We scout tomato crops for growers and build our own field equipment. Walking every row with a camera takes too many hours, so we want a small battery-driven monitoring rover that drives between the beds and photographs the plants.

1. Five rovers a year. Cost matters a great deal: this is a cheap working tool.
2. The path is 250 mm clear between bed edges at wheel level and 350 mm clear at leaf height. Loose leads count. Nothing may stand higher than 1.2 m.
3. At the row's end it must turn within a circle of 1.8 m.
4. In one pass it photographs one side of the row at three heights between 0.65 and 1.1 m. It also watches the coloured line on the ground sheet that it follows.
5. Speed up to 0.5 m/s on the level, and 2 hours' work on a charge.
6. It carries up to 0.4 kg of further instruments at the top, and with them must not tip on a 10° side slope.
7. Under 3.5 kg without those instruments, since one person carries it from house to house.
8. Greenhouse air up to 45 °C, damp, with grit on the sheet and drips from the leaves.
9. A person with a hand-held radio can take over at any time. If commands stop, the drive must go to neutral within 1 s.
10. It must take our 7.2 V, 3 Ah traction packs (135 × 47 × 25 mm), changed in the row without tools. Our image software runs on a Raspberry Pi 3 B.
11. Parts that wear or break must be replaceable with hand tools. Tyres, bearings, motor and steering drive must be types that shops keep in stock.

The designer's answer:

**What the path and the slope demand**

Cameras at 1.06 m over a track under 250 mm wide make tipping the governing load case. I take 3.0 kg for the rover and 0.4 kg of instruments, so 33 N on the ground. I estimate the mass centre at 310 mm with the instruments aboard.

**1. How wide to stand**

At the full 250 mm the tyres' middles would stand 110 mm out, and a rigid rover would tip at atan(110/310) = 19.5°. It would also scrape both beds. I take 220 mm over the tyres, 221 mm over the rims' lips. The middles are then 95 mm out, the rigid limit is 17°, and 14 mm stays free on each side for steering error.

**2. Four sprung wheels, steered in front**

- Skid steering needs no linkage, but it drags the tyres sideways on the sheet and jerks the mast.
- A rigid frame would lean less. On an uneven sheet, though, it lifts a wheel, and with an open differential a lifted rear wheel takes the drive away.
- So I use the layout of a 1:10 hobby buggy: a lower arm and an upper link at each wheel, rear drive and a 270 mm wheelbase. Tyres, 12 mm wheel hexagons, dampers, bevel gears, servo and 540 motor are then shop goods.

The springs are stiff. Wire of 1.7 mm, a mean diameter of 12.8 mm and 5 coils give 81,500 × 1.7⁴ / (8 × 12.8³ × 5) = 8.1 N/mm. A spacer in each damper limits the arm to 4° down and 17° up, about 15 mm at the wheel.

**3. Seeing three heights in one pass**

One camera on a lift would need a mechanism and three passes. Three fixed cameras look left at 0.70, 0.95 and 1.06 m. A fourth sits at the front edge of the white shelf, where it can tilt 45° down to the line. All four have friction hinges set by hand.

Drips would run over a bare lens, so each head carries a glued hood of 1 mm PETG that reaches 10 mm past it. The four weigh about 10 g and lift the mass centre by about 2 mm, which costs about 0.1° of tipping angle.

**4. A mast of three thin posts**

On a 10° slope about 1.1 kg of mast, cameras and instruments, centred 0.75 m above the sockets, gives 1.1 × 9.81 × 0.75 × sin 10° = 1.4 N m.

- A single post in a 20.5 mm deep socket would load its walls with about 1,400 / 13.7 = 100 N.
- Two front posts 94 mm apart turn the same moment into 1,400 / 94 = 15 N up and down. A third post stands 55 mm behind them.

The posts are 10 mm ash. If the front pair bent alone, each would see 700 N mm on 60 mm³ at its socket screw's hole, or 12 MPa, which is low for ash. Four glued shelves, four bamboo braces and a cross dowel tie them together. The broad shelf is rigid foam, because weight at 0.9 m costs tipping angle. So is the lowest, at 0.27 m, which keeps drips off the lithium pack.

The front posts stand in the tub. The rear post is glued into a beam that rests on a pedestal, and a rail ties the mast's foot to the rear tower.

**5. A tub that does not twist**

Every degree of twist moves the top camera about 18 mm. The tub therefore has high walls, a closed box between servo and front tower, and an 8 mm cross beam in front of the gearbox. Twelve 8 mm drains empty its floor.

**6. Slow enough for the mast**

The motor is a high-turn 540: 5,500 rpm free, 0.11 N m at stall, 0.02 N m lasting.

- One gear stage at 16:1 with an 18-tooth pinion of module 0.6 would need a gear 173 mm across, more than twice the wheel. Two stages of 18:72 do it on 27 mm centres.
- At 45% throttle the wheels run free at 5,500 × 0.45 / 16 = 155 rpm, or 0.62 m/s.
- I allow a tenth of the weight as rolling drag: 3.3 N × 38 mm = 0.13 N m. The drive gives 0.02 × 16 × 0.85 = 0.27 N m lasting and 0.67 N m at stall on that throttle. Speed under load is 0.62 × (1 − 0.13/0.67) = 0.5 m/s.
- At full stall, 1.5 N m puts 69 N on the differential gear's 6 mm wide acetal teeth, about 45 MPa at the root. The throttle limit brings that to 20 MPa.

A 75 °C cut-out on the can guards a stalled motor, and a 15 A fuse guards the leads.

**7. Steering**

Turning both front tyres on the spot takes about 2 × 0.8 × 8.5 N × 15 mm = 0.2 N m. The standard servo gives 0.33 N m lasting and 1 N m at stall. The firmware stops 2° before the knuckle's arm meets its stop, with the inner wheel at 30° and the outer at 23°.

**8. Two supplies, and who is in charge**

Motor and servo run from your traction pack. Computer, router, hub and cameras have their own 7.4 V, 5 Ah lithium pack, so a stalled motor cannot reset the computer.

A small pulse board stands between computer, radio and drive. Without commands it waits 0.2 s, then brings the throttle to neutral in 0.3 s. A moved stick, the transmitter's run switch or a lost radio takes the rover from the computer. The transmitter must therefore be on for every run.

**9. Keeping the computer cool**

Computer and regulator give off about 5 W. The 2 m³/h blower carries about 0.6 W/K, so the air warms by 8 K at free flow. The rim of the router's hood stands 9 mm in front of the blower's mouth and turns the air up and down, so the flow will be less than that. Air enters through the case's floor, where no drip does, and through six slots in its front wall. Those need a lip against running water, which isn't in the model yet.

**10. Leads**

Camera leads hang mostly outside the posts, the top one tied to a post, with spare length coiled on the cross dowel. The pulse board's four sockets all differ, so no two plugs can be swapped.

**Making five a year**

No mould pays at this number.

- Tub, gear cases, towers, arms, links, hubs, rims, differential case and the smaller chassis parts: PA12, sintered from powder. Bearing seats are sintered with stock and bored, and the hinges that set the rear wheels' toe are reamed.
- Countershaft, drive shafts, cups, axles: turned steel. Spur gears: acetal, turned and hobbed.
- Tray, saddle, boxes and drip hoods: printed PETG.
- Battery deck, plywood shelves and lamp pane: laser cut.
- Posts, dowel, braces, foot and foam shelves: sawn, and drilled where needed.
- Springs: coiled. Tie rods: threaded wire.
- Bought: motor, servo, speed controller, dampers, tyres, bearings, bevel gears, pinion, cameras and all electronics but the pulse board, which is etched to our drawing.

**Order of assembly**

1. Close the differential and build the gearbox with its motor on the bench. Screw it into the tub.
2. Add towers with upper links, bumper, arms with dampers, then drive shafts and hubs. Each inboard bearing goes onto its bare axle first, then into the housing by its outer ring, and the outboard one is pressed on both rings at once, so no pressing force passes through the balls.
3. Fit servo, horn and tie rods.
4. Fit speed controller, battery deck and its boxes, pedestal and carrier posts.
5. Glue up the mast, lower it into its sockets, screw it down and add the rail.
6. Fit logic pack, saddle, tray, computer case, router with its hood, and cameras with theirs glued on.
7. Run the leads, slide in the traction pack, clip its gate and fit the wheels.

For service, the pack comes out after two fingers pinch the gate. Taped units peel off their pads and free the screws below. Motor and pinion come out with the gear cover in place.

**Check against the brief**

- Cost: not costed. Parts and work for the five must be priced before release.
- Path: met in size, 221 mm at the wheels running straight, about 246 mm at full lock, and about 295 mm over the leads. At full lock less than 1 mm stays free on one side, so the rover may steer only gently in the row. Holding the line within 14 mm that way is to be tested.
- Height: met, 1,079 mm over the top camera's hood, or about 1,088 mm with that camera tilted, of 1,200 mm. Instruments may stand 174 mm above the top deck.
- Turning circle: met, about 1.55 m with leads, of the 1.8 m allowed.
- Camera heights: met, 0.70, 0.95 and 1.06 m.
- Line: in view with the fourth camera 45° down, its axis meeting the sheet about 0.8 m ahead of the bumper. Following it is to be tested.
- Speed: 0.5 m/s by calculation, with nothing in hand; to be tested.
- Two hours: the logic pack gives 37 Wh / 11.7 W = 3.2 h. The motor draws about 0.13 / 13.6 × 9 / 0.11 = 0.8 A, and a 3 Ah pack gives 1.5 A for two hours, but the servo's share is unknown; to be tested.
- 10° side slope with 0.4 kg: to be tested. Springs, tyres and nylon let the mast lean further, so I expect tipping near 13°, and sooner when warm and damp. Try the first rover on a tilted board, warm and damp, with instruments and drip hoods on. At the wheels' free speed a full-lock turn takes atan(0.62² / (9.81 × 0.55)) = 4.1°, more than the 3° in hand. So before the servo passes 10°, the firmware lowers the throttle's limit from 45% to 22% and waits 0.5 s for the rover to slow. Full lock then takes atan(0.30² / (9.81 × 0.55)) = 1.0°, and 10° at full speed takes atan(0.62² / (9.81 × 1.53)) = 1.5°. If the tilted board shows less than 3° in hand, these limits must come down further.
- Instruments: missed so far. The deck carries the weight, 4 N on about 380 mm² of glue round the posts, or 0.01 MPa. But little of its face is free beside the camera, and it has no fixing for them. What size are they? The deck must be redrawn to suit.
- Mass: not shown. 3.0 kg, of 3.5 kg, is my estimate, and the bought units alone list 1.7 kg. Made pieces, fasteners and leads must be added up, and tray and saddle thinned if the sum is over.
- 45 °C: to be tested, with the router's hood on.
- Damp, grit and drips: missed for drips, the rest to be tested. Switch, receiver and speed controller stand in the open and are therefore splash-proof types. Cameras and router have hoods, and the lithium pack stands under its foam shelf. The hub has no cover, since its leads enter from above, and this is the weakest point after tipping. Water also runs down the leads into hub, router and computer, so each lead must sag below its socket before it enters. A place for the hub with its sockets to the side and a hood above, and new ways for all these leads, have still to be worked out.
- Radio take-over, and neutral within 1 s: 0.5 s by design; both to be tested on the board. A lost radio adds the receiver's own delay, which must stay under 0.5 s.
- Your computer: met. The case has posts for its four holes, and the regulator gives 3 A against 2.1 A drawn.
- Your packs: they fit and change without tools once each carries its fuse holder and plug, but changing them in the row is missed. The pack slides out about 160 mm to the left, and the bed's edge is only 45 mm from the chassis, so the rover must first be lifted above that edge. Is that lift acceptable to you? If not, the tub must be redrawn so that the pack comes out within the path.
- Repair: all the named wearing parts are stock types. Hand tools are enough for servo, arms and dampers, and for a spare motor with its leads and cut-out already fitted. It is missed for bearings, which are pressed in, and for tyres, which are glued to their rims; both are bench work. Nylon parts are made to order. One set of spares therefore goes with the five rovers, at extra cost: four wheels with their tyres on, and four hubs and a gearbox with their bearings in. Will you accept changing these whole? If not, rims and bearing seats must be redrawn for hand tools.

The model that follows still lacks the hub's new place and hood, the leads' new ways, the lip over the computer case's front slots, a top deck that takes your instruments, and another way out for the traction pack. I will not release it until those against drips are in and tried together with the hoods and the foam shelf, until the first rover has passed on the tilted board and in turns, and until you have accepted the lift or the pack's new way out is in and tried too. Before release, cost and mass must also be added up, the top deck redrawn, and the whole spares accepted or the rims and bearing seats redrawn. The spares must be ready when the rovers are handed over.

design.py (build123d, millimetres) builds the pieces and their assembly, and ends with product, the parts list, where each made piece names the folder of its shop programs. Its other words: bodies: what moves as one, the first standing still; joins: how the copies of a body hold; joints: a tree, each at 0 in the pose drawn; stops: copies that meet at the end of a range; loops: pins that close a linkage; couples: gears, screws, belts and cables; rolls: how it runs on the floor; springs: their two ends; cables: drawn only; order: each copy with the way it comes from, and how far; show: about six seconds of the product at work; along: threaded on before the wire is fixed; yearly: how many are made in a year; spec: the ratings, loads, sizes and flows of such a product; drives: what moves each axis; tools: tool points with their payload. Part 1 of 4:

FILE: design.py
"""Greenhouse tomato monitoring rover: a rear-drive 1:10 buggy that carries a dowel mast with four cameras.

x runs to the right, y forward and z up; the rear axle lies over y = 0.
"""

import math

from build123d import *


# ---- Stance
WIDTH, WHEELBASE = 220, 270
TYRE_D, TYRE_W = 76, 30
TREAD_BLOCKS, TREAD_DEPTH = 26, 1.6
RIM_D, RIM_WALL, RIM_SPOKES = 52, 1.6, 6  # spokes
AXLE_Z = TYRE_D / 2
WHEEL_X = WIDTH / 2 - TYRE_W  # the tyre's inner face
SIDES = (-1, 1)
CORNERS = [(side, y) for y in (0, WHEELBASE) for side in SIDES]  # rear left, rear right, front left, front right

# ---- Fits and fasteners
RUN = 0.25  # play of a printed running fit
PILOT, CLEAR, BOSS_D = 2.3, 3.3, 7.5  # for ST2.9 tapping screws
PIN_D = 2  # drive pins, ISO 2338 and ISO 8752
PRESS = 0.05  # a bearing's seat in nylon is so much smaller
STOCK = 0.7  # on the diameter of a sintered seat, for boring or turning it
SLIP_BORE = 5.05  # gears and hexagons on their shafts
HINGE_D, HINGE_HOLE, CLIP_GROOVE, CLIP_T, CLIP_GAP = 3, 3.25, 2.3, 0.6, 0.4  # the arms' hinge pins and their E-clips
HINGE_RUN, REAM_STOCK = HINGE_D + 0.05, 0.4  # the pins that set the rear wheels' toe sit in reamed holes: size for size in one part, running in the other
STEP_D, STEP_L, STEP_THREAD = 4, 5.2, 6  # step screws: shoulder, its length, thread length
EYE_W = 4.8  # links and damper eyes on the step screws
SMALL_BEARING, DIFF_BEARING = (5, 11, 4), (10, 15, 4)  # MR115 and 6700: bore, outside, width
SHAFT_D, BEARING_W = SMALL_BEARING[0], SMALL_BEARING[2]
SMALL_SEAT, DIFF_SEAT = SMALL_BEARING[1] - PRESS, DIFF_BEARING[1] - PRESS
SHOULDER_D = 6.5  # touches an inner ring only
NUT_THREAD, NUT_PITCH, RELIEF_D, RELIEF_W = 4, 0.7, 3, 1.5  # M4 shaft ends
WASHER_T, SMALL_WASHER_T, LEAD_IN, END_PLAY = 0.8, 0.5, 0.3, 0.4
TAPE = (24, 12, 2.5)  # a mated pair of self-adhesive hook-and-loop pads

# ---- Motor: 540 can, 13 boss, 1/8 inch shaft, two M3 at 25. Gearbox places are (y, z) from the rear axle.
MOTOR_D, MOTOR_L, MOTOR_X, MOTOR_AT = 35.8, 54, 6, (-42, 12)
MOTOR_BOSS_D, MOTOR_BOSS_H, MOTOR_SHAFT_D, MOTOR_SHAFT_L, MOTOR_SCREWS = 13, 4.5, 3.175, 14.5, 25
MOTOR_TAB_R, MOTOR_TAB_L, MOTOR_REGISTER = 11, 6, MOTOR_BOSS_D + 0.05
MOTOR_SLOT, MOTOR_SLOT_Z, MOTOR_SLOT_TURN = (6, 14, 5), -38.5, 15  # cooling slots: depth, length and width, their place along the can, and degrees from the screws
CUT_OUT, CUT_OUT_X = (20, 7.5, 3.8), -34  # bimetal switch on the can's front side

# ---- Two spur stages of 4 to 1
MODULE, PINION_TEETH, GEAR_TEETH, BACKLASH, PRESSURE_ANGLE = 0.6, 18, 72, 0.08, 20
PINION_W, GEAR_W = 6, 5
PINION_D, GEAR_D = MODULE * (PINION_TEETH + 2), MODULE * (GEAR_TEETH + 2)
CENTRES = MODULE * (PINION_TEETH + GEAR_TEETH) / 2
COUNTER_ANGLE = math.degrees(math.atan2(MOTOR_AT[1], MOTOR_AT[0]) - math.acos(math.hypot(*MOTOR_AT) / 2 / CENTRES))
COUNTER_AT = (CENTRES * math.cos(math.radians(COUNTER_ANGLE)), CENTRES * math.sin(math.radians(COUNTER_ANGLE)))
MOTOR_ANGLE = math.degrees(math.atan2(MOTOR_AT[1] - COUNTER_AT[1], MOTOR_AT[0] - COUNTER_AT[0]))
PINION_X, PINION_HUB_D, PINION_HUB_L, PINION_BORE, SET_SCREW_D = 11.5, 9, 5, 3.2, 3
SPUR_X, SPUR_SLOT = 17, 10
SPUR_PIN_X = SPUR_X + PIN_D / 2
COUNTER_BEARINGS = (-18.2, 6.8)  # their left faces
COUNTER_PLAIN, COUNTER_END = SPUR_X + GEAR_W - 1, 29

# ---- Bevel differential
BEVEL_MODULE, SIDE_TEETH, PLANET_TEETH, BEVEL_FACE, BEVEL_BACKLASH, PLANETS = 1, 16, 10, 3.2, 0.12, 4
SIDE_BACK, PLANET_BACK = 8, 9.3  # from the middle of the differential
SIDE_SHIM, PLANET_SHIM, SHIM_ROOM = (5, 10, 0.15), (3, 6, 0.15), 0.2  # DIN 988, behind each bevel gear
CROSS_PIN_D, CROSS_PIN_L, CROSS_PIN_NOTCH = 3, 25, 3.1
DIFF_D, DIFF_ROOM_D, DIFF_HALF, DIFF_FLOOR = 31, 20.6, SIDE_BACK + SHIM_ROOM, 1.8
DIFF_SCREW_R, DIFF_SCREW_D, DIFF_SCREW_HOLE = 12.5, 2.2, 2.4
DIFF_SCREWS = [(DIFF_SCREW_R * math.cos(a), DIFF_SCREW_R * math.sin(a)) for a in (math.radians(45 + 90 * k) for k in range(4))]
REGISTER_D, REGISTER_L = 30, 1  # centres the gear on the case
NECK_STEP_D, NECK_STEP, NECK_BORE = 11.5, 0.5, 5.1
RING_X = -DIFF_HALF - GEAR_W  # the differential gear's outer face
COUNTER_TEETH_X, COUNTER_TEETH_W = RING_X - (PINION_W - GEAR_W) / 2, PINION_W + REGISTER_L
DIFF_BEARINGS = (RING_X - NECK_STEP - BEARING_W, DIFF_HALF + DIFF_FLOOR + NECK_STEP)

# ---- Gear case
CASE_HALF, CASE_WALL, CASE_ROOM_R = 20, 1.8, 22.8
CASE_PINS, CASE_PIN_D, CASE_PIN_L, CASE_PIN_DEPTH = [(41, -9), (-33, -13.3)], 3, 10, 6.5  # ISO 2338
CASE_PIN_TIGHT, CASE_PIN_SLIP = CASE_PIN_D - PRESS, CASE_PIN_D + 0.05  # in the right half, and in the left
PLATE_X, COVER_X, COVER_EAR = 12, 30, 3.5
MOTOR_SCREW_X, CASE_SCREW_X = COVER_X - 2, 2.5 - CASE_HALF  # under the heads
COVER_MOTOR_R, COVER_AXLE_R = 14, 14
CASE_SCREWS = [(-25.5, -13), (34, -2), (5, 27.5)]
COVER_SCREWS = [(6, 38.5), (-37, 41)]
NOSE_Y, NOSE_TOP = 47, 8  # the block that sits in the tub
TAIL_Y, TAIL_Z = -37, (-18, -8.5)  # the block that takes the motor guard
MOUNT_X, NOSE_SCREW_Y, TOWER_SCREW_Y, GUARD_SCREW_Y = 12, (28, 42), 41, -32.5
GUARD_W, GUARD_T, GUARD_Y, GUARD_TOP = 56, 4, -66, 13

# ---- Drive shafts and hubs
CUP_D, CUP_L, CUP_BORE, CUP_DEPTH, SLOT_W, SLOT_DEPTH = 9, 12, 6.1, 7.8, 2.2, 7.2  # the drive shaft floats 0.9 each way
JOINT_X, JOINT_IN = 32, 4  # the inner ball's middle, and how deep it lies in its cup
CUP_TIP_X = 1.8  # pushed inward, the cup's stem stops on the cross pins
CUP_PIN_X = SIDE_BACK - PIN_D / 2
BONE_BALL_D, BONE_D, BONE_END = 6, 3.2, 2.9
HUB_X, HUB_L = 82, 10  # inner face of the wheel bearings, and the length over both
HEX_AF, HEX_L, HEX_STEP, HEX_STEP_D, HEX_SLOT, HEX_SLOT_L = 12, 6, 0.5, 7, 3, 8.4  # 12 mm wheel hexagon
HEX_Z = HUB_L + 0.3  # from the inner bearing's face, as the next three
WHEEL_PIN_Z = HEX_Z + HEX_SLOT - PIN_D / 2
AXLE_PLAIN, AXLE_END = 17, 26.5
RIM_WEB = 3
AXLE_HEAD = 1.5

# ---- Suspension: arm, link and drive shaft are equally long and parallel. Heights are from the axle.
ARM_L, ARM_X, ARM_Z, ARM_T = 42, 34, -14, 7
ARM_INNER, ARM_OUTER, UPRIGHT_HALF, LUG_T = 14, 9.3, 5, 5  # half widths, and the lugs beside an arm
ARM_WEB = (4, 35)  # where the web round the damper's boss leaves the arm's rail
LUG_HALF = ARM_INNER + RUN + LUG_T
LINK_X, LINK_Z = {0: 35, WHEELBASE: 24}, 17
DROOP, BUMP = -4, 17  # degrees at the arm; a travel spacer in each damper leaves 15 of the wheel's 20 mm, so that the stiff spring stays seated
DAMPER_Y, DAMPER_TOP, DAMPER_ARM = 22, (37, 38), 22
DAMPER_D, DAMPER_BODY_L, DAMPER_COLLAR, DAMPER_ROD_D, DAMPER_SEAT, DAMPER_THREAD = 10.5, 35, 12, 3, 10.5, 6
SPRING_D, SPRING_WIRE, SPRING_COILS, SPRING_PRELOAD = 14.5, 1.7, 5, 1.9  # 8 N/mm, against the mast's sway
TOWER_Y, TOWER_T, TOWER_HALF = DAMPER_Y + STEP_L / 2, 7, 28
TOWER_FOOT_T = 7  # the rear tower's foot, up to the window's sill
BAR_HALF, BAR_Y, BAR_Z = 37.5, (2, 14), (46, 52)  # the rear tower's top bar
STAY_X, STAY_W, STAY_T, STAY_END, STAY_HOLES, STAY_PITCH = 13, 11, 5, -30, 4, 7

# ---- Steering
KINGPIN_X, KNUCKLE_HALF = HUB_X + HUB_L / 2, 12.5
STEER_ARM, STEER_ARM_T = (-14.5, -26), 7  # the ball, from the kingpin: its eye clears the tyre by 3
SERVO_Y, SERVO_Z, HORN_L, HORN_X, HORN_Z, HORN_T = 234, 48.5, 24, 5.5, 61, 6
STEER, STEER_LOCK = 29, 31  # degrees at the horn: the pulse board's limit, and where the inner knuckle meets its stop
SERVO_L, SERVO_W, SERVO_EARS, SERVO_UP, SERVO_DOWN, SERVO_AXIS, SERVO_EAR_T = 40.4, 20, 54.5, 10, 26.7, 10.1, 2.5  # standard servo
SERVO_HOLES = [(x, y) for x in (-34.85, 14.65) for y in (-5, 5)]
SPLINE_D, SPLINE_TOP = 5.9, 15.4
SERVO_LEAD_Z, GROMMET = 26, (4, 6, 3.6)
BALL_D, BALL_H, BALL_END_L, ROD_IN, ROD_THREAD, ROD_CHAMFER = 5.8, 7, 16, 8, 12, 0.4
TIE_Z = HORN_Z - BALL_H / 2
TIE_ENDS = [(HORN_X, SERVO_Y + HORN_L), (KINGPIN_X + STEER_ARM[0], WHEELBASE + STEER_ARM[1])]
TIE_ROD_D, TIE_ROD_L = 3, round(math.dist(*TIE_ENDS) - 2 * (BALL_END_L - ROD_IN))

# ---- Limits that the pulse board's firmware keeps
NEUTRAL_US, FULL_US, SERVO_FULL = 1500, 500, 45  # a pulse of 1.5 +- 0.5 ms is full throttle, or so many degrees at the servo
THROTTLE_PERCENT, RAMP_MS, STOP_MS, LOST_MS = 45, 1000, 300, 200  # from rest to that limit, from there to rest, and the silence that counts as a lost command
TURN_STEER, TURN_PERCENT, TURN_MS = 10, 22, 500  # past so many degrees at the servo this is the throttle's limit, and the servo first waits so long for the rover to slow
STICK_US, SWITCH_US, PULSES, DEAD_MS = 100, 200, 3, 2000  # a moved stick, the run switch's "on", the pulses in a row that prove either, and the computer's silence that ends a run

# ---- Tub and what lies on it
TUB_Z, FLOOR_Z, TUB_TOP, TUB_WALL = 18, 21, 46.5, 2.5
TUB_OUTLINE = [(23, 24), (23, 46), (80, 52), (80, 108), (71, 116), (63, 152), (46, 205), (46, 244), (23, 249), (23, 320)]
BULKHEAD_Y = (SERVO_Y + SERVO_W / 2 + 1, WHEELBASE + TOWER_Y - 0.5)  # the closed box between the servo and the front tower
TUB_DRAIN_D, TUB_DRAINS = 8, [(66, 80), (63, 112), (28, 154), (28, 166), (34, 216), (12, 283)]  # each side: under the pack, round the speed controller, at both ends of the servo's bay, and under the bulkhead
PACK, PACK_AT = (135, 47, 25), (9.5, 80)  # six sub-C cells across the tub
PACK_PLAY = 0.5
PACK_END, PACK_LEADS_Y, PACK_LEAD_Z = PACK_AT[0] - PACK[0] / 2, (69, 92), 37
FUSE, FUSE_Y, FUSE_STUB = (24, 24, 11), 76, 4  # holder for a mini blade fuse on the pack's end, and the lead ahead of it
BAY = [PACK_AT[1] + way * (PACK[1] / 2 + PACK_PLAY) for way in SIDES]
DECK_X, DECK_Y, DECK_T = (-82, 52), (47, 113), 3
DECK_TOP = TUB_TOP + DECK_T
DECK_SCREWS = [(x, y) for x in (-44, 44) for y in (51.5, 108.5)]
GATE_X, GATE_END, GATE_Z = PACK_END - PACK_PLAY, -87, (FLOOR_Z + 0.3, FLOOR_Z + 18)  # the clip that keeps the pack in
GATE_ARM_T, GATE_BARB, GATE_CATCH_X, GATE_RAMP, GATE_BARB_Z = 1.6, 0.8, -76, 4, (FLOOR_Z + 4, FLOOR_Z + 14)
SWITCH_BOX, SWITCH_AT = (28, 26, 14), (-63, 72)
RECEIVER, RECEIVER_AT = (25, 32, 12), (-35, 74)
ESC, ESC_AT = (34, 32, 14), (36, 133)
BOX, BOX_AT, BOX_WALL = (44, 54, 27), (12, 84), 1.6
BOX_NOTCH_Y, BOX_NOTCH_W, BOX_NOTCH_DEPTH = 16, 10, 4.4  # the leads leave at both sides, under the lid
BOARD, BOARD_CORNER, BOARD_Z, BOARD_HOLE = (39, 49, 1.6), 2, 7, 2.4
# JST sockets, no two alike: the middle of the pins on the board, the series and the number of poles
BOARD_PLUGS = {"Controller": ((-7, 17), "XH", 4), "Servo": ((7, 17), "XH", 3), "Receiver": ((-7, 8), "PH", 5), "Serial": ((7, 8), "PH", 4)}
JST = {"XH": (2.5, 2.45, (-3.4, 2.35), 7, 9.8), "PH": (2, 1.95, (-2.8, 1.7), 6, 8)}  # pitch, reach past the end pins, reach across them, height, height with the plug
BOARD_HOLES = [(x, y) for x in (-16, 16) for y in (-21, 21)]
LID_T, LIP, BARB = 2, 4, 0.5
PANE, PANE_Y, PANE_LAP = (28, 22, 2), 13, 3  # over the pulse board's lamp
RAIL_X, RAIL_W, RAIL_Z, RAIL_T, RAIL_SCREW_Y = -16, 10, 90, 6.5, 28
DRIVER_WAY = 11  # a straight driver passes beside the rail and under its shelf to the screw in the foot bar
RAIL_SHELF_T = 3
RAIL_SHELF_TOP = RAIL_Z + DRIVER_WAY + RAIL_SHELF_T
CONNECTOR, CONNECTOR_AT, CONNECTOR_TAPE_X = (48, 13, 10), (-36, 65), -25
BULLET_D, BULLET_L = 5.5, 34
BUMPER_SCREWS = [(x, y) for x in (-15, 15) for y in (299, 314)]
BUMPER_HALF, BUMPER_Y, BUMPER_T = 55, 348, 3

# ---- Mast
POST_D, POST_X, POST_Y, REAR_POST_Y, MAST_TOP = 10, 47, 160, 105, 1026
POSTS = [(-POST_X, POST_Y), (POST_X, POST_Y), (0, REAR_POST_Y)]
POST_Z, POST_HOLE, POST_SOCKET = 26, POST_D + 0.2, POST_D + 0.4  # holes for glue, and the tub's dry sockets
SOCKET_SCREW_X, SOCKET_SCREW_Z = 62, 41  # a screw across each socket holds its post down
FOOT_BAR, FOOT_TOP = (160, 10, 19), 105
FOOT_BAR_Y = POST_Y - POST_D / 2 - FOOT_BAR[1]  # its rear face
FOOT_BEAM = (18, 52, 13)
BEAM_Z, BEAM_SCREW_Y = FOOT_TOP - FOOT_BEAM[2], 120
FOOT_SCREW_Z, BEAM_END_SCREW_Z = 95, BEAM_Z + FOOT_BEAM[2] / 2
RAIL_END_SCREW = (RAIL_X - (RAIL_W + DRIVER_WAY) / 2, RAIL_Z + DRIVER_WAY / 2)
PEDESTAL_Y, PEDESTAL_SCREW_Y = (115, 139), (120, 134)
LIPO, LIPO_AT = (43, 28, 148), (31, 113)
LOGIC_CONNECTOR, LOGIC_CONNECTOR_AT = (9, 10, 16), (61, 120, 230)
BLACK_STRAP_Z, BLACK_STRAP_W, STRAP_T = 133, 50, 1.5
RED_STRAP_Z, RED_STRAP_W, BUCKLE_X, BUCKLE_Y, BUCKLE_WIRE = 761, 30, 5.5, 97.5, 2.5
DOWEL_L, DOWEL_Z = 200, 450
BRACE_D, BRACE_L, BRACE_RISE = 5, 200, 130
BRACES = [(-1, 1, 505, 1, 8), (1, 1, 494, 1, 22), (-1, 1, 445, -1, 18), (1, -1, 456, -1, 8)]  # side, outside or inside, height at the rear post, up or down, length past that post
TIE_W, TIE_T, LEAD_TIES, COIL_TIE_X = 2.5, 1, (570, 800, 180), 95
MIDDLE_SHELF, MIDDLE_SHELF_Y, MIDDLE_SHELF_Z, BAND_W = (92, 83, 6), 92, 671, 8
WHITE_SHELF, WHITE_SHELF_Y, WHITE_SHELF_Z = (196, 100, 25), 94, 897
DRIP_SHELF_X, DRIP_SHELF_Y, DRIP_SHELF_T, DRIP_SHELF_Z = (-56, 72), (90, 169), 8, 273  # over the logic battery and its leads
TOP_DECK_X, TOP_DECK_Y, TOP_DECK_T = (-56, 67), (96, 169), 4

# ---- Cameras
TOP_CAMERA_AT, BARREL_D, BARREL_L, BARREL_Z, STAND_D = (-14, 135), 28, 43, 34.5, 50
TOP_PIVOT, NECK_D, NECK_W = (-2, 0, 12), 16, 14
CLIP, CLIP_HEAD_D, CLIP_HEAD_L, CLIP_HEAD_AT = (50, 32, 10.5), 22, 54, (-17, 22)
CLIP_PIVOT = (CLIP_HEAD_AT[0], 0, 8)
CLIP_CAMERAS = [(-58, 126, WHITE_SHELF_Z + WHITE_SHELF[2] + TAPE[2]), (-15, 127, MIDDLE_SHELF_Z + MIDDLE_SHELF[2] + TAPE[2])]
GUIDE_CLIP, GUIDE_HEAD, GUIDE_CAMERA_AT = (64, 70, 8), (64, 20, 16), (6, 188)  # its hinge lies at the shelf's front edge, so that it can look down on the floor
CAMERA_TILT, GUIDE_TILT = (-20, 20), (-45, 0)  # friction hinges, set by hand
HOOD_T, HOOD_REACH, HOOD_RISE, HOOD_BED = 1, 10, 0.5, 2.5  # drip hoods: plate, reach past the head, and on round heads the plate's height over the crown and the depth of the glued bed
FERRITE_D, FERRITE_L, FERRITE_AT, FERRITE_TILT, FERRITE_HIGH = 13, 34, (48, 128), 18, 10.5

# ---- Carrier
SADDLE_Z, SADDLE_T, SADDLE_DROP = 152, 2.4, 22
SADDLE_OUTLINE = [(86, 182), (68, 222), (40, 310)]
CARRIER_POSTS, CARRIER_POST_D = [(x, y) for y in (207, WHEELBASE + TOWER_Y + TOWER_T / 2) for x in (-23, 23)], 8
CARRIER_POST_L, CARRIER_POST_PILOT = SADDLE_Z - SADDLE_T - FLOOR_Z, 9
TRAY, TRAY_Y, TRAY_R, TRAY_WALL = (172, 150, 12), 268, 24, 2
TRAY_PAD, TRAY_DRAINS = 3, [(side * x, y) for x, y in ((66, 4), (30, 58)) for side in SIDES]  # the drains lie beside the saddle
TRAY_FLOOR = SADDLE_Z + TRAY_PAD + TAPE[2]  # the boxes' undersides, clear of the screw heads
CASE, CASE_AT, CASE_T, CASE_SEAM_Z = (120, 64, 32), (11, 237), 2, 20
# Raspberry Pi 3 B: outline, holes at 58 x 49, and the places of jacks, processor and pin header from the board's middle
COMPUTER, COMPUTER_X, COMPUTER_Y, COMPUTER_Z = (85, 56, 1.6), 15, 1, 6
COMPUTER_HOLES = [(x, y) for x in (-39, 19) for y in (-24.5, 24.5)]
JACK_X, NETWORK_JACK, NETWORK_JACK_Y, USB_JACK, USB_JACKS_Y = 44.6, (21.3, 16, 13.5), -17.75, (17.5, 14.5, 16), (1, 19)
NETWORK_PORT_Z, USB_PORT_Z = 8.4, 13.8  # over the board's underside; the upper USB port is used
PROCESSOR, PROCESSOR_AT, HEADER, HEADER_AT = (14, 14, 1.2), (-15.5, 3), (50.8, 5, 2.5), (-10, 24.5)
HEADER_PITCH, HEADER_PIN, HEADER_PIN_L = 2.54, 0.64, 6
HEADER_PLUG, HEADER_KEY = (12.7, 5, 14), (4, 1)  # crimp housing on pins 1 to 10, for 5 V, ground and the serial port, and its key's width and height
HEADER_PLUG_X = (HEADER_PLUG[0] - HEADER[0]) / 2  # from the header's middle
SHROUD_PLAY, SHROUD_WALL, SHROUD_KEY_WALL, SHROUD_FOOT, SHROUD_LIFT, SHROUD_BARB = 0.3, 1.2, 2.7, 3, 0.8, 0.6
SINK, SINK_FINS = (14, 14, 10), 5
BLOWER, BLOWER_AT, BLOWER_SCREWS, BLOWER_MOUTH = (30, 30, 7), (9, 13), [(-12, -12), (12, 12)], (-13, 8)  # under the lid, blowing forward
REGULATOR, REGULATOR_X, REGULATOR_HOLES = (26, 50, 1.6), -44.5, [(8, -21), (8, 21)]
REGULATOR_TERMINALS, TERMINAL_BLOCK = (-10, 13.5), (9, 8, 9)  # the battery's, and 5 V for the computer
JST_PLUGS = {**BOARD_PLUGS, "Blower": ((-4, -21.5), "XH", 2)}  # the blower's socket stands on the regulator's 5 V pads
PORT_Z, POWER_PORT_Y, LEAD_PORT_X = COMPUTER_Z + 7.5, (-10, 10), 38  # the regulator's sockets, and the window for the battery and serial leads
HUB, HUB_AT, HUB_PORTS, HUB_INLET_Y = (96, 34, 11), (23, 247), (-36, -12, 8, 26), -5
ROUTER, ROUTER_AT = (124, 56, 28), (10, 305)
ROUTER_HOOD = (172, 62, 3)  # length, over both plugs, width, and depth of the rim
USB_SHELL, USB_GRIP = (12, 4.5, 9), (16, 8, 24)  # USB type A
MICRO_SHELL, MICRO_GRIP = (6.9, 1.8, 5.4), (10.5, 8, 16)  # USB micro-B
RJ45_SHELL, RJ45_GRIP = (11.7, 8, 12), (13, 10, 14)  # 8P8C

X, Y, Z = Vector(1, 0, 0), Vector(0, 1, 0), Vector(0, 0, 1)
CUT = Mode.SUBTRACT
ON_FLOOR = (Align.CENTER, Align.CENTER, Align.MIN)


def damper_ends(angle=0):
    """The upper and lower eye of a right-hand damper, from the axle's middle, with the arm raised by angle."""
    a = math.radians(angle)
    return Vector(DAMPER_TOP[0], DAMPER_Y, DAMPER_TOP[1]), Vector(ARM_X + DAMPER_ARM * math.cos(a), DAMPER_Y, ARM_Z + DAMPER_ARM * math.sin(a))


def damper_length(angle=0):
    top, foot = damper_ends(angle)
    return (top - foot).length


def wheel_angle(horn):
    """How far the right-hand knuckle turns when the horn does, both in degrees."""
    kingpin, servo, arm = Vector(KINGPIN_X, WHEELBASE), Vector(0, SERVO_Y), Vector(*STEER_ARM)
    to_horn = servo + Vector(HORN_X, HORN_L).rotate(Axis.Z, horn) - kingpin
    opening = math.acos((arm.length ** 2 + to_horn.length ** 2 - math.dist(*TIE_ENDS) ** 2) / (2 * arm.length * to_horn.length))
    return math.degrees(opening) - arm.get_angle(to_horn)


DAMPER_L = damper_length()
DAMPER_OUT, DAMPER_IN = damper_length(DROOP) - DAMPER_L, DAMPER_L - damper_length(BUMP)
SPRING_L = DAMPER_L - DAMPER_COLLAR - DAMPER_SEAT
BRACE_LEAN = math.atan2(math.hypot(POST_X, POST_Y - REAR_POST_Y), BRACE_RISE)


# ---------------------------------------------------------------- features that many pieces share


def block(x, y, z, mode=Mode.ADD):
    """A box between two values on each axis."""
    with Locations(tuple(sum(span) / 2 for span in (x, y, z))):
        Box(*(abs(span[1] - span[0]) for span in (x, y, z)), mode=mode)


def rod(start, way, d, length, mode=Mode.ADD):
    """A cylinder from start along way."""
    with Locations(Plane(start, z_dir=way)):
        Cylinder(d / 2, length, align=ON_FLOOR, mode=mode)


def bore(start, way, d, depth):
    rod(start, way, d, depth, CUT)


def seat(start, way, d, depth, lead=LEAD_IN):
    """A bore with a lead-in chamfer."""
    bore(start, way, d, depth)
    with Locations(Plane(start, z_dir=way)):
        Cone(d / 2 + lead, d / 2, lead, align=ON_FLOOR, mode=CUT)


def both(half):
    return -half, half


def mirrored(points):
    """A closed outline from its right half."""
    return [*points, *((-x, y) for x, y in reversed(points))]


def outline(points, plane=Plane.XY, radius=0):
    """A polygon on a plane, with round corners."""
    turning = sum(a[0] * b[1] - a[1] * b[0] for a, b in zip(points, [*points[1:], points[0]]))
    with BuildSketch(plane) as sketch:
        Polygon(*(points if turning > 0 else points[::-1]), align=None)
        if radius:
            fillet(sketch.vertices(), radius)
    return sketch.sketch


def turn(profile, mode=Mode.ADD):
    """Revolves (diameter, z) corners about z, filled out to the axis."""
    ring(list(dict.fromkeys([(0, profile[0][1]), *profile, (0, profile[-1][1])])), mode)


def ring(section, mode=Mode.ADD):
    """Revolves a closed section of (diameter, z) corners about z."""
    revolve(outline([(d / 2, z) for d, z in section], Plane.XZ), Axis.Z, mode=mode)


def discs(circles, plane):
    """Overlapping circles (centre, radius) on a plane."""
    with BuildSketch(plane) as sketch:
        for centre, radius in circles:
            with Locations(centre):
                Circle(radius)
    return sketch.sketch


def pad(size, radius, z=0, at=(0, 0), mode=Mode.ADD):
    """A block with round upright corners, standing on z."""
    with BuildSketch(Plane.XY.offset(z)) as sketch:
        with Locations(at):
            RectangleRounded(size[0], size[1], radius)
    extrude(sketch.sketch, size[2], mode=mode)


def band(points, radius, thickness):
    """The section of a strap drawn tight round posts of one radius."""
    core = outline(points)
    with BuildSketch() as sketch:
        offset(core, radius + thickness)
        offset(core, radius, mode=CUT)
    return sketch.sketch


def polar(radius, angle):
    return radius * math.cos(angle), radius * math.sin(angle)


def cut_teeth(teeth, z, width):
    """Cuts involute spur teeth into a blank from z up; the first points along x."""
    pitch, pressure = MODULE * teeth / 2, math.radians(PRESSURE_ANGLE)
    base, tip, root = pitch * math.cos(pressure), pitch + MODULE, pitch - 1.25 * MODULE

    def half(radius):
        a = math.acos(min(base / radius, 1))
        return (math.pi * MODULE / 2 - BACKLASH) / (2 * pitch) + math.tan(pressure) - pressure - math.tan(a) + a

    edges, step = [], 2 * math.pi / teeth
    for k in range(teeth):
        rising, falling = ([(*polar(r, k * step + way * half(r)), z) for r in (root, pitch, tip)] for way in SIDES)
        edges += [Edge.make_three_point_arc(*rising), Edge.make_line(rising[2], falling[2]), Edge.make_three_point_arc(*falling[::-1]),
                  Edge.make_line(falling[0], (*polar(root, (k + 1) * step - half(root)), z))]
    extrude(Face(Wire.make_circle(tip + MODULE, Plane.XY.offset(z)), [Wire(edges)]), width, Z, mode=CUT)


def bevel_teeth(teeth, mate, back):
    """Adds a straight bevel gear with its apex at the origin and its back at z = back; the first tooth points along x."""
    cone, distance = math.atan2(teeth, mate), BEVEL_MODULE * math.hypot(teeth, mate) / 2
    base = math.asin(math.sin(cone) * math.cos(math.radians(PRESSURE_ANGLE + 5)))
    tip, root = cone + math.atan(0.85 * BEVEL_MODULE / distance), cone - math.atan(1.15 * BEVEL_MODULE / distance)

    def unrolled(a):
        a = max(a, base)
        return math.acos(min(math.cos(a) / math.cos(base), 1)) / math.sin(base) - math.acos(min(math.tan(base) / math.tan(a), 1))

    def half(a):
        return (math.pi / 2 - BEVEL_BACKLASH / BEVEL_MODULE) / teeth + unrolled(cone) - unrolled(a)

    def corner(along, a):
        radius = along / math.cos(a - cone)
        return 2 * radius * math.sin(a), radius * math.cos(a)

    toe, heel = distance - BEVEL_FACE, distance
    turn([(0, corner(toe, root)[1]), corner(toe, root), corner(toe, tip), corner(heel, tip), corner(heel, root - 0.02), (corner(heel, root - 0.02)[0], back)])
    sections = []
    for z in (1, back + 1):  # one gap: two involute flanks that run to the apex
        left, right = ([(*polar(z * math.tan(a), way * (math.pi / teeth - half(min(a, tip + 0.01)))), z) for a in (root, cone, tip, tip + 0.1)]
                       for way in SIDES)
        sections.append(Wire([Edge.make_three_point_arc(*left[:3]),
                              *(Edge.make_line(p, q) for p, q in ((left[2], left[3]), (left[3], right[3]), (right[3], right[2]))),
                              Edge.make_three_point_arc(*right[2::-1]), Edge.make_line(right[0], left[0])]))
    with PolarLocations(0, teeth, 180 / teeth):
        add(Solid.make_loft(sections, ruled=True), mode=CUT)


def thread_end(shoulder, end):
    """Corners of a shaft from its plain part over the relief to the end of its M4 thread."""
    return [(SHAFT_D, shoulder - LEAD_IN), (SHAFT_D - 2 * LEAD_IN, shoulder), (RELIEF_D, shoulder), (RELIEF_D, shoulder + RELIEF_W),
            (NUT_THREAD, shoulder + RELIEF_W),
            (NUT_THREAD, end - 0.5), (NUT_THREAD - 1, end)]


def pin_hole(z):
    bore((-CUP_D, 0, z), X, PIN_D, 2 * CUP_D)


def cup_mouth(z, way):
    """Cuts the bore and the pin slot of a drive cup whose mouth lies at z."""
    seat((0, 0, z), Z * way, CUP_BORE, CUP_DEPTH)
    block(both(CUP_D), both(SLOT_W / 2), (z, z + way * SLOT_DEPTH), CUT)


# ---------------------------------------------------------------- gears and shafts


def make_pinion():
    with BuildPart() as pinion:
        turn([(PINION_HUB_D - 2 * LEAD_IN, 0), (PINION_HUB_D, LEAD_IN), (PINION_HUB_D, PINION_HUB_L), (PINION_D, PINION_HUB_L),
              (PINION_D, PINION_HUB_L + PINION_W)])
        cut_teeth(PINION_TEETH, PINION_HUB_L, PINION_W)
        seat((0, 0, 0), Z, PINION_BORE, PINION_HUB_L + PINION_W)
        bore((0, 0, PINION_HUB_L / 2), X, SET_SCREW_D, PINION_HUB_D)
    return pinion.part


COUNTERSHAFT_PROFILE = [
    (SHAFT_D - 2 * LEAD_IN, COUNTER_BEARINGS[0]), (SHAFT_D, COUNTER_BEARINGS[0] + LEAD_IN), (SHAFT_D, COUNTER_TEETH_X - NECK_STEP),
    (SHOULDER_D, COUNTER_TEETH_X - NECK_STEP),
    (SHOULDER_D, COUNTER_TEETH_X), (PINION_D, COUNTER_TEETH_X), (PINION_D, COUNTER_TEETH_X + COUNTER_TEETH_W), (SHOULDER_D, COUNTER_TEETH_X + COUNTER_TEETH_W),
    (SHOULDER_D, COUNTER_BEARINGS[1]), (SHAFT_D, COUNTER_BEARINGS[1]), *thread_end(COUNTER_PLAIN, COUNTER_END),
]


def make_countershaft():
    with BuildPart() as shaft:
        turn(COUNTERSHAFT_PROFILE)
        cut_teeth(PINION_TEETH, COUNTER_TEETH_X, COUNTER_TEETH_W)
        pin_hole(SPUR_PIN_X)
    return shaft.part


SPUR_PROFILE = [(GEAR_D, 0), (GEAR_D, GEAR_W)]


def make_spur_gear():
    with BuildPart() as gear:
        turn(SPUR_PROFILE)
        cut_teeth(GEAR_TEETH, 0, GEAR_W)
        seat((0, 0, 0), Z, SLIP_BORE, GEAR_W)
        with BuildSketch():
            SlotCenterToCenter(SPUR_SLOT, SLOT_W)  # for the drive pin
        extrude(amount=PIN_D, mode=CUT)
    return gear.part


def neck(z, stock=0):
    """Corners of a differential's bearing neck that rises from a face at z."""
    d, end = DIFF_BEARING[0] + stock, z + NECK_STEP + BEARING_W
    return [(NECK_STEP_D, z), (NECK_STEP_D, z + NECK_STEP), (d, z + NECK_STEP), (d, end - LEAD_IN), (d - 2 * LEAD_IN, end)]


def case_spigot(stock=0):
    """Corners of the spigot on which the gear centres."""
    d, shoulder = REGISTER_D - 0.05 + stock, 2 * REGISTER_L - DIFF_HALF
    return [(d - 2 * LEAD_IN, -DIFF_HALF), (d, LEAD_IN - DIFF_HALF), (d, shoulder), (DIFF_D, shoulder)]


DIFFERENTIAL_GEAR_PROFILE = [(GEAR_D, -REGISTER_L), (GEAR_D, GEAR_W), *neck(GEAR_W)]


def make_differential_gear():
    """The gear is also the lid of the differential."""
    with BuildPart() as gear:
        turn(DIFFERENTIAL_GEAR_PROFILE)
        cut_teeth(GEAR_TEETH, -REGISTER_L, GEAR_W + REGISTER_L)
        bore((0, 0, 0), -Z, REGISTER_D, REGISTER_L)
        seat((0, 0, DIFFERENTIAL_GEAR_PROFILE[-1][1]), -Z, NECK_BORE, 2 * GEAR_W)
        for x, y in DIFF_SCREWS:
            bore((x, y, 0), Z, DIFF_SCREW_HOLE, GEAR_W)
    return gear.part


def make_differential_case(blank=False):
    """The blank, as sintered, has stock on its spigot, neck and bore."""
    floor = DIFF_HALF + DIFF_FLOOR
    end = floor + NECK_STEP + BEARING_W
    with BuildPart() as case:
        turn([*case_spigot(blank * STOCK), (DIFF_D, floor - 1), (DIFF_D - 2, floor), *neck(floor, blank * STOCK)])
        with BuildSketch(Plane.XY.offset(-DIFF_HALF)):
            Circle(DIFF_ROOM_D / 2)
            Rectangle(2 * (PLANET_BACK + SHIM_ROOM), 2 * (PLANET_BACK + SHIM_ROOM), mode=Mode.INTERSECT)  # flats behind the planets
        extrude(amount=2 * DIFF_HALF, mode=CUT)
        along, across = both(CROSS_PIN_L / 2 + 0.2), both(CROSS_PIN_D / 2 + 0.1)
        for x, y in ((along, across), (across, along)):
            block(x, y, (-DIFF_HALF, CROSS_PIN_D / 2 + 0.1), CUT)  # ways for the cross pins
        seat((0, 0, end), -Z, NECK_BORE - blank * REAM_STOCK, end)
        bore((0, 0, CUP_PIN_X), X, PIN_D + 0.4, DIFF_D)  # the drive pin and the grease go in here
        for x, y in DIFF_SCREWS:
            bore((x, y, -DIFF_HALF), Z, 1.75, 7)
    return case.part


def make_side_gear():
    with BuildPart() as gear:
        bevel_teeth(SIDE_TEETH, PLANET_TEETH, SIDE_BACK)
        seat((0, 0, SIDE_BACK), -Z, SLIP_BORE, SIDE_BACK)
        block(both(4.2), both(SLOT_W / 2), (SIDE_BACK - PIN_D, SIDE_BACK), CUT)  # for the drive pin
    return gear.part


def make_planet_gear():
    with BuildPart() as gear:
        bevel_teeth(PLANET_TEETH, SIDE_TEETH, PLANET_BACK)
        bore((0, 0, 0), Z, CROSS_PIN_D + 0.05, PLANET_BACK)
    return gear.part


def make_cross_pin():
    with BuildPart() as pin:
        rod((-CROSS_PIN_L / 2, 0, 0), X, CROSS_PIN_D, CROSS_PIN_L)
        block(both(CROSS_PIN_NOTCH / 2), both(CROSS_PIN_D), (0, CROSS_PIN_D), CUT)  # halving joint with the other pin
    return pin.part


CUP_MOUTH = JOINT_X + JOINT_IN
DRIVE_CUP_PROFILE = [(SHAFT_D - 2 * LEAD_IN, CUP_TIP_X), (SHAFT_D, CUP_TIP_X + LEAD_IN), (SHAFT_D, CUP_MOUTH - CUP_L), (CUP_D - 2, CUP_MOUTH - CUP_L),
                     (CUP_D, CUP_MOUTH - CUP_L + 1), (CUP_D, CUP_MOUTH)]


def make_drive_cup():
    with BuildPart() as cup:
        turn(DRIVE_CUP_PROFILE)
        cup_mouth(CUP_MOUTH, -1)
        pin_hole(CUP_PIN_X)
    return cup.part


def make_drive_shaft():
    """A dogbone: a ball with a cross pin at each end."""
    with BuildPart() as shaft:
        rod((0, 0, 0), Z, BONE_D, ARM_L)
        with Locations((0, 0, 0), (0, 0, ARM_L)):
            Sphere(BONE_BALL_D / 2, rotation=(0, 0, 90))
        block(both(CUP_D), both(CUP_D), (-BONE_END, ARM_L + BONE_END), Mode.INTERSECT)
        for z in (0, ARM_L):
            pin_hole(z)
    return shaft.part


STUB_MOUTH = JOINT_X + ARM_L - JOINT_IN - HUB_X
AXLE_SHANK = [(SHOULDER_D, 0), (SHAFT_D, 0), *thread_end(AXLE_PLAIN, AXLE_END)]
REAR_AXLE_PROFILE = [(CUP_D, STUB_MOUTH), (CUP_D, -2 * NECK_STEP), (CUP_D - 1, -NECK_STEP), (SHOULDER_D, -NECK_STEP), *AXLE_SHANK]
FRONT_AXLE_PROFILE = [(SHOULDER_D, -AXLE_HEAD), *AXLE_SHANK]


def make_rear_axle():
    with BuildPart() as axle:
        turn(REAR_AXLE_PROFILE)
        cup_mouth(STUB_MOUTH, 1)
        pin_hole(WHEEL_PIN_Z)
    return axle.part


def make_front_axle():
    with BuildPart() as axle:
        turn(FRONT_AXLE_PROFILE)
        pin_hole(WHEEL_PIN_Z)
    return axle.part


def make_wheel_hexagon():
    with BuildPart() as hub:
        rod((0, 0, 0), Z, HEX_STEP_D, HEX_STEP)
        with BuildSketch(Plane.XY.offset(HEX_STEP)):
            RegularPolygon(HEX_AF / 2, 6, major_radius=False)
        extrude(amount=HEX_L - HEX_STEP)
        seat((0, 0, 0), Z, SLIP_BORE, HEX_L)
        with BuildSketch():
            SlotCenterToCenter(HEX_SLOT_L, SLOT_W)  # for the drive pin
        extrude(amount=HEX_SLOT, mode=CUT)
    return hub.part


# ---------------------------------------------------------------- gearbox, round the middle of the rear axle


def across(x):
    return Plane.YZ.offset(x)


def arm_lugs(side, root, hole, y=0, z=0):
    """Adds the two lugs that carry a lower arm's hinge pin."""
    for way in SIDES:
        inner = y + way * (ARM_INNER + RUN)
        block((side * root, side * ARM_X), (inner, inner + way * LUG_T), (z + ARM_Z - 4, z + ARM_Z + 4))
        rod((side * ARM_X, inner, z + ARM_Z), Y * way, 8, LUG_T)
    bore((side * ARM_X, y - 2 * ARM_INNER, z + ARM_Z), Y, hole, 4 * ARM_INNER)


def gear_case_body(side, width, blank):
    """Adds what the two halves have alike: drum, nose, tail, arm lugs, and the holes for the dowel pins and the chassis screws."""
    drum = [((0, 0), CASE_ROOM_R + CASE_WALL), (COUNTER_AT, PINION_D / 2 + 2.4), *((at, 4) for at in CASE_SCREWS)]
    extrude(discs(drum, across(0)), side * width)
    block((0, side * CASE_HALF), (ARM_INNER + RUN, NOSE_Y), (FLOOR_Z - AXLE_Z, NOSE_TOP))
    block((0, side * CASE_HALF), (TAIL_Y, -ARM_INNER - RUN), TAIL_Z)
    arm_lugs(side, 10, HINGE_D - blank * REAM_STOCK)
    for at in [] if blank else CASE_PINS:
        bore((0, *at), X * side, CASE_PIN_TIGHT if side > 0 else CASE_PIN_SLIP, CASE_PIN_DEPTH)
    for y in NOSE_SCREW_Y:
        bore((side * MOUNT_X, y, FLOOR_Z - AXLE_Z), Z, PILOT, 8)
    bore((side * MOUNT_X, TOWER_SCREW_Y, NOSE_TOP), -Z, PILOT, 8)
    bore((side * MOUNT_X, GUARD_SCREW_Y, TAIL_Z[0]), Z, PILOT, TAIL_Z[1] - TAIL_Z[0])


def make_gear_case_left(blank=False):
    """The blank, as sintered, has stock in its seats and lugs, and no pin holes."""
    room, stock = -RING_X + NECK_STEP, blank * STOCK
    with BuildPart() as case:
        gear_case_body(-1, CASE_HALF, blank)
        seat((0, 0, 0), -X, 2 * CASE_ROOM_R, room)
        bore((0, *COUNTER_AT), -X, PINION_D + 1.2, -COUNTER_BEARINGS[0] - BEARING_W)
        with BuildSketch(across(-room)):  # the differential's screw heads run here
            Circle(DIFF_SCREW_R + 2.7)
            Circle(DIFF_SCREW_R - 2.7, mode=CUT)
        extrude(amount=-2, mode=CUT)
        seat((-room, 0, 0), -X, DIFF_SEAT - stock, BEARING_W + END_PLAY)
        bore((0, 0, 0), -X, DIFF_BEARING[1] - 2, CASE_HALF)
        seat((COUNTER_BEARINGS[0] + BEARING_W, *COUNTER_AT), -X, SMALL_SEAT - stock, BEARING_W + END_PLAY)
        bore((0, *COUNTER_AT), -X, SMALL_BEARING[1] - 2, CASE_HALF - 1)
        for y, z in CASE_SCREWS:
            bore((0, y, z), -X, CLEAR, CASE_HALF)
            bore((CASE_SCREW_X, y, z), -X, 6, CASE_HALF)
    return case.part


MOTOR_HOLES = [tuple(m + side * v for m, v in zip(MOTOR_AT, polar(MOTOR_SCREWS / 2, math.radians(MOTOR_ANGLE + 90)))) for side in SIDES]
COVER_CIRCLES = [(COUNTER_AT, CASE_ROOM_R + CASE_WALL), (MOTOR_AT, COVER_MOTOR_R), ((0, 0), COVER_AXLE_R)]
COVER_EARS = [(at, 6) for at in COVER_SCREWS]


def make_gear_case_right(blank=False):
    stock = blank * STOCK
    with BuildPart() as case:
        gear_case_body(1, PLATE_X, blank)
        extrude(discs([*COVER_CIRCLES, *COVER_EARS, (MOTOR_AT, MOTOR_D / 2 + 1)], across(MOTOR_X)), PLATE_X - MOTOR_X)  # motor plate
        rod((PLATE_X, 0, 0), X, DIFF_BEARING[1] + 4.5, DIFF_BEARINGS[1] + BEARING_W + 1.3 - PLATE_X)
        seat((0, 0, 0), X, 2 * CASE_ROOM_R, MOTOR_X - 1)
        bore((0, 0, 0), X, DIFF_D + 1.2, DIFF_BEARINGS[1])
        seat((DIFF_BEARINGS[1], 0, 0), X, DIFF_SEAT - stock, BEARING_W)
        bore((0, 0, 0), X, DIFF_BEARING[1] - 2, COVER_X)
        bore((0, *COUNTER_AT), X, PINION_D + 1.2, COUNTER_BEARINGS[1])
        seat((COUNTER_BEARINGS[1], *COUNTER_AT), X, SMALL_SEAT - stock, BEARING_W)
        bore((0, *COUNTER_AT), X, SMALL_BEARING[1] - 2, COVER_X)
        seat((MOTOR_X, *MOTOR_AT), X, MOTOR_REGISTER - stock, PLATE_X)
        for y, z in MOTOR_HOLES:
            bore((MOTOR_X, y, z), X, CLEAR, PLATE_X)
        for y, z in CASE_SCREWS:
            bore((0, y, z), X, PILOT, 9.5)
        for y, z in COVER_SCREWS:
            bore((PLATE_X, y, z), -X, PILOT, 7.5)
    return case.part


def make_gear_cover():
    with BuildPart() as cover:
        extrude(discs(COVER_CIRCLES, across(PLATE_X)), COVER_X - PLATE_X)
        fillet(cover.faces().sort_by(Axis.X)[-1].edges(), 2)
        extrude(discs(COVER_EARS, across(PLATE_X)), COVER_EAR)
        extrude(discs([(at, r - CASE_WALL) for at, r in COVER_CIRCLES], across(PLATE_X)), COVER_X - PLATE_X - CASE_WALL, mode=CUT)
        rod((COVER_X - 1, *COUNTER_AT), X, 10, 2)  # cap over the countershaft's end
        bore((PLATE_X, *COUNTER_AT), X, 7, COUNTER_END + 0.8 - PLATE_X)
        bore((PLATE_X, 0, 0), X, CUP_D + 2.5, COVER_X)
        for y, z in MOTOR_HOLES:  # the motor's screws pass through the cover, which stays on when motor and pinion come out
            rod((PLATE_X, y, z), X, 8.5, COVER_X - PLATE_X)
            bore((PLATE_X, y, z), X, CLEAR, COVER_X)
            bore((MOTOR_SCREW_X, y, z), X, 6.2, COVER_X)
        for y, z in COVER_SCREWS:
            bore((PLATE_X, y, z), X, CLEAR, COVER_EAR)
    return cover.part


def make_motor_guard():
    under, bend = TAIL_Z[0] - GUARD_T, 23
    with BuildPart() as guard:
        with BuildSketch(across(0)) as side:
            Polygon((GUARD_Y, under), (TAIL_Y + 12, under), (TAIL_Y + 12, GUARD_TOP), (GUARD_Y, GUARD_TOP), align=None)
            fillet(side.vertices().group_by(Axis.X)[0].sort_by(Axis.Y)[0], bend)
            with Locations((GUARD_Y + GUARD_T, TAIL_Z[0])):
                RectangleRounded(100, 100, bend - GUARD_T, align=(Align.MIN, Align.MIN), mode=CUT)
        extrude(amount=GUARD_W / 2, both=True)
        fillet(guard.edges().filter_by(Axis.Y).group_by(Axis.Z)[-1], 8)
        with BuildSketch(Plane.XZ.offset(-GUARD_Y - 12)):
            with Locations((0, GUARD_TOP - 13)):
                RectangleRounded(GUARD_W - 9, 18, 4.5)  # cooling window
        extrude(amount=14, mode=CUT)
        for side_ in SIDES:
            bore((side_ * MOUNT_X, GUARD_SCREW_Y, under), Z, CLEAR, GUARD_T)
    return guard.part

# ---------------------------------------------------------------- suspension and steering


def make_lower_arm(blank=False):
    """The same on all four corners: a ladder with crossed webs, the inner pin along y through the origin."""
    rail, fork, boss_end = 3.5, ARM_L - 7, DAMPER_Y - STEP_L / 2
    edge = lambda x: ARM_INNER + (ARM_OUTER - ARM_INNER) * x / (ARM_L - 3)
    with BuildPart() as arm:
        extrude(outline([(0, -ARM_INNER), (ARM_L - 3, -ARM_OUTER), (ARM_L, -ARM_OUTER), (ARM_L, ARM_OUTER), (ARM_L - 3, ARM_OUTER), (0, ARM_INNER)]),
                ARM_T / 2 - 0.5, both=True)
        for x0, x1 in ((5, 18), (20, fork - 2.5)):
            middle = (x0 + x1) / 2
            for way in SIDES:
                extrude(outline([(x0 + 1.5, way * (edge(x0) - rail)), (x1 - 1.5, way * (edge(x1) - rail)), (middle, way * 2)], radius=0.6), ARM_T,
                        both=True, mode=CUT)
            for x, way in ((x0, 1), (x1, -1)):
                extrude(outline([(x, rail + 2 - edge(x)), (x, edge(x) - rail - 2), (middle - way * 1.3, 0)], radius=0.5), ARM_T, both=True, mode=CUT)
        for x, half in ((0, ARM_INNER), (ARM_L, ARM_OUTER)):
            rod((x, -half, 0), Y, ARM_T, 2 * half)
        rod((DAMPER_ARM, ARM_OUTER, 0), Y, ARM_T, boss_end - ARM_OUTER)
        web = [(ARM_WEB[0], edge(ARM_WEB[0]) - 1), (DAMPER_ARM - 4, boss_end), (DAMPER_ARM + 4, boss_end), (ARM_WEB[1], edge(ARM_WEB[1]) - 1)]
        extrude(outline(web), ARM_T / 2 - 0.5, both=True)  # braces the damper's boss
        block((fork, ARM_L + ARM_T), both(UPRIGHT_HALF + RUN), both(ARM_T), CUT)
        seat((0, -ARM_INNER, 0), Y, HINGE_RUN - blank * REAM_STOCK, 2 * ARM_INNER)
        bore((ARM_L, -ARM_INNER, 0), Y, HINGE_D - blank * REAM_STOCK, 2 * ARM_INNER)
        bore((DAMPER_ARM, boss_end, 0), -Y, PILOT, STEP_THREAD + 1.5)
    return arm.part


def make_upper_link():
    with BuildPart() as link:
        block((0, ARM_L), both(EYE_W / 2), both(2.2))
        for way in SIDES:
            block((6, ARM_L - 6), (way * 1.2, way * EYE_W), both(1), CUT)  # H section
        for x in (0, ARM_L):
            rod((x, -EYE_W / 2, 0), Y, 7.5, EYE_W)
            seat((x, -EYE_W / 2, 0), Y, STEP_D + 0.2, EYE_W)
    return link.part


def hub_barrel(x):
    """Adds the barrel for two wheel bearings, from x outward."""
    rod((x, 0, 0), X, SMALL_BEARING[1] + 4, HUB_L)


def hub_seats(x, blank):
    """Cuts the two bearing seats; a blank keeps stock in them."""
    for start, way in ((x, X), (x + HUB_L, -X)):
        seat((start, 0, 0), way, SMALL_SEAT - blank * STOCK, BEARING_W)
    bore((x, 0, 0), X, SMALL_BEARING[1] - 2, HUB_L)


def link_boss(x, z, length=7.5):
    """Adds the boss that an upper link's step screw goes into."""
    rod((x, STEP_L / 2, z), Y, 7, length)
    bore((x, STEP_L / 2, z), Y, PILOT, STEP_THREAD + 1.5)


def make_rear_upright(blank=False):
    pivot, link = ARM_X + ARM_L - HUB_X, LINK_X[0] + ARM_L - HUB_X
    with BuildPart() as upright:
        hub_barrel(0)
        extrude(outline([(pivot - 2, ARM_Z + 2.5), (pivot + 2, ARM_Z - 2.8), (7, -6), (0, -4), (0, -7)], Plane.XZ), UPRIGHT_HALF, both=True)
        rod((pivot, -UPRIGHT_HALF, ARM_Z), Y, ARM_T, 2 * UPRIGHT_HALF)
        extrude(outline([(link - 2, LINK_Z - 2.5), (0, 7), (0, 2), (7, 2), (7, 6), (link + 2, LINK_Z + 2.5)], Plane.XZ.offset(-STEP_L / 2)), -4.4)
        link_boss(link, LINK_Z)
        hub_seats(0, blank)
        seat((pivot, -UPRIGHT_HALF, ARM_Z), Y, HINGE_RUN - blank * REAM_STOCK, 2 * UPRIGHT_HALF)
    return upright.part


STEER_ARM_OUTLINE = [(-4.5, -5), (3, -5), (STEER_ARM[0] + 3, STEER_ARM[1] - 1.5), (STEER_ARM[0] - 3, STEER_ARM[1] + 1.5)]


def make_hub_carrier_right():
    """A C round the knuckle; the kingpin stands on the origin."""
    pivot, link, spine = ARM_X + ARM_L - KINGPIN_X, LINK_X[WHEELBASE] + ARM_L - KINGPIN_X, (-16.5, -12.5)
    inner, outer = KNUCKLE_HALF + 0.2, KNUCKLE_HALF + STEP_L - 0.2
    with BuildPart() as carrier:
        block(spine, (-8, 0), both(STEER_ARM_T / 2))  # steering stop: at full lock the knuckle's arm lies flat on it
        extrude(outline(STEER_ARM_OUTLINE, Plane.XY.rotated((0, 0, wheel_angle(STEER_LOCK)))), STEER_ARM_T, both=True, mode=CUT)
        block(spine, (-3, UPRIGHT_HALF), (ARM_Z + 1, outer))
        block((spine[0], pivot), both(UPRIGHT_HALF), (ARM_Z, ARM_Z + 3))
        for way, start in ((1, spine[0]), (-1, pivot)):
            block((start, 0), both(4.5), (way * inner, way * outer))
            rod((0, 0, way * inner), Z * way, 9, outer - inner)
            seat((0, 0, way * outer), Z * -way, STEP_D + 0.2, outer - inner)
        rod((pivot, -UPRIGHT_HALF, ARM_Z), Y, ARM_T, 2 * UPRIGHT_HALF)
        block((link, spine[1]), (STEP_L / 2, 8), (LINK_Z - 7, outer))
        link_boss(link, LINK_Z)
        bore((link, STEP_L / 2, LINK_Z), -Y, 8.5, 10)  # room for the link's eye
        seat((pivot, -UPRIGHT_HALF, ARM_Z), Y, HINGE_HOLE, 2 * UPRIGHT_HALF)
    return carrier.part


def make_hub_carrier_left():
    with BuildPart() as carrier:
        mirror(make_hub_carrier_right(), Plane.YZ)
    return carrier.part


def make_knuckle_right(blank=False):
    top = TIE_Z - BALL_H / 2 - AXLE_Z
    with BuildPart() as knuckle:
        hub_barrel(-HUB_L / 2)
        rod((0, 0, -KNUCKLE_HALF), Z, 8, 2 * KNUCKLE_HALF)
        extrude(outline(STEER_ARM_OUTLINE), STEER_ARM_T / 2, both=True)
        rod((*STEER_ARM, -STEER_ARM_T / 2), Z, 7, top + STEER_ARM_T / 2)
        hub_seats(-HUB_L / 2, blank)
        for way in SIDES:
            bore((0, 0, way * KNUCKLE_HALF), Z * -way, PILOT, KNUCKLE_HALF)
        bore((*STEER_ARM, top), -Z, PILOT, 8)
    return knuckle.part


def make_knuckle_left(blank=False):
    with BuildPart() as knuckle:
        mirror(make_knuckle_right(blank), Plane.YZ)
    return knuckle.part


def make_tie_rod():
    with BuildPart() as tie_rod:
        rod((0, 0, 0), X, TIE_ROD_D, TIE_ROD_L)
        chamfer(tie_rod.edges().filter_by(GeomType.CIRCLE), ROD_CHAMFER)
    return tie_rod.part


def make_damper_foot():
    """Lower eye and spring seat in one; it screws onto the damper's rod."""
    with BuildPart() as foot:
        turn([(EYE_W, 3), (EYE_W, 4.5), (7, DAMPER_SEAT - 3), (SPRING_D + 1, DAMPER_SEAT - 1.5), (SPRING_D + 1, DAMPER_SEAT), (DAMPER_D, DAMPER_SEAT),
              (DAMPER_D - 0.6, DAMPER_SEAT + 1.5)])
        rod((0, -EYE_W / 2, 0), Y, 8, EYE_W)
        seat((0, -EYE_W / 2, 0), Y, STEP_D + 0.2, EYE_W)
        bore((0, 0, DAMPER_SEAT + 1.5), -Z, 2.5, DAMPER_THREAD + 2)
    return foot.part


def make_spring():  # the room that the coils take
    with BuildPart() as spring:
        rod((0, 0, 0), Z, SPRING_D, SPRING_L)
        bore((0, 0, 0), Z, SPRING_D - 2 * SPRING_WIRE, SPRING_L)
    return spring.part
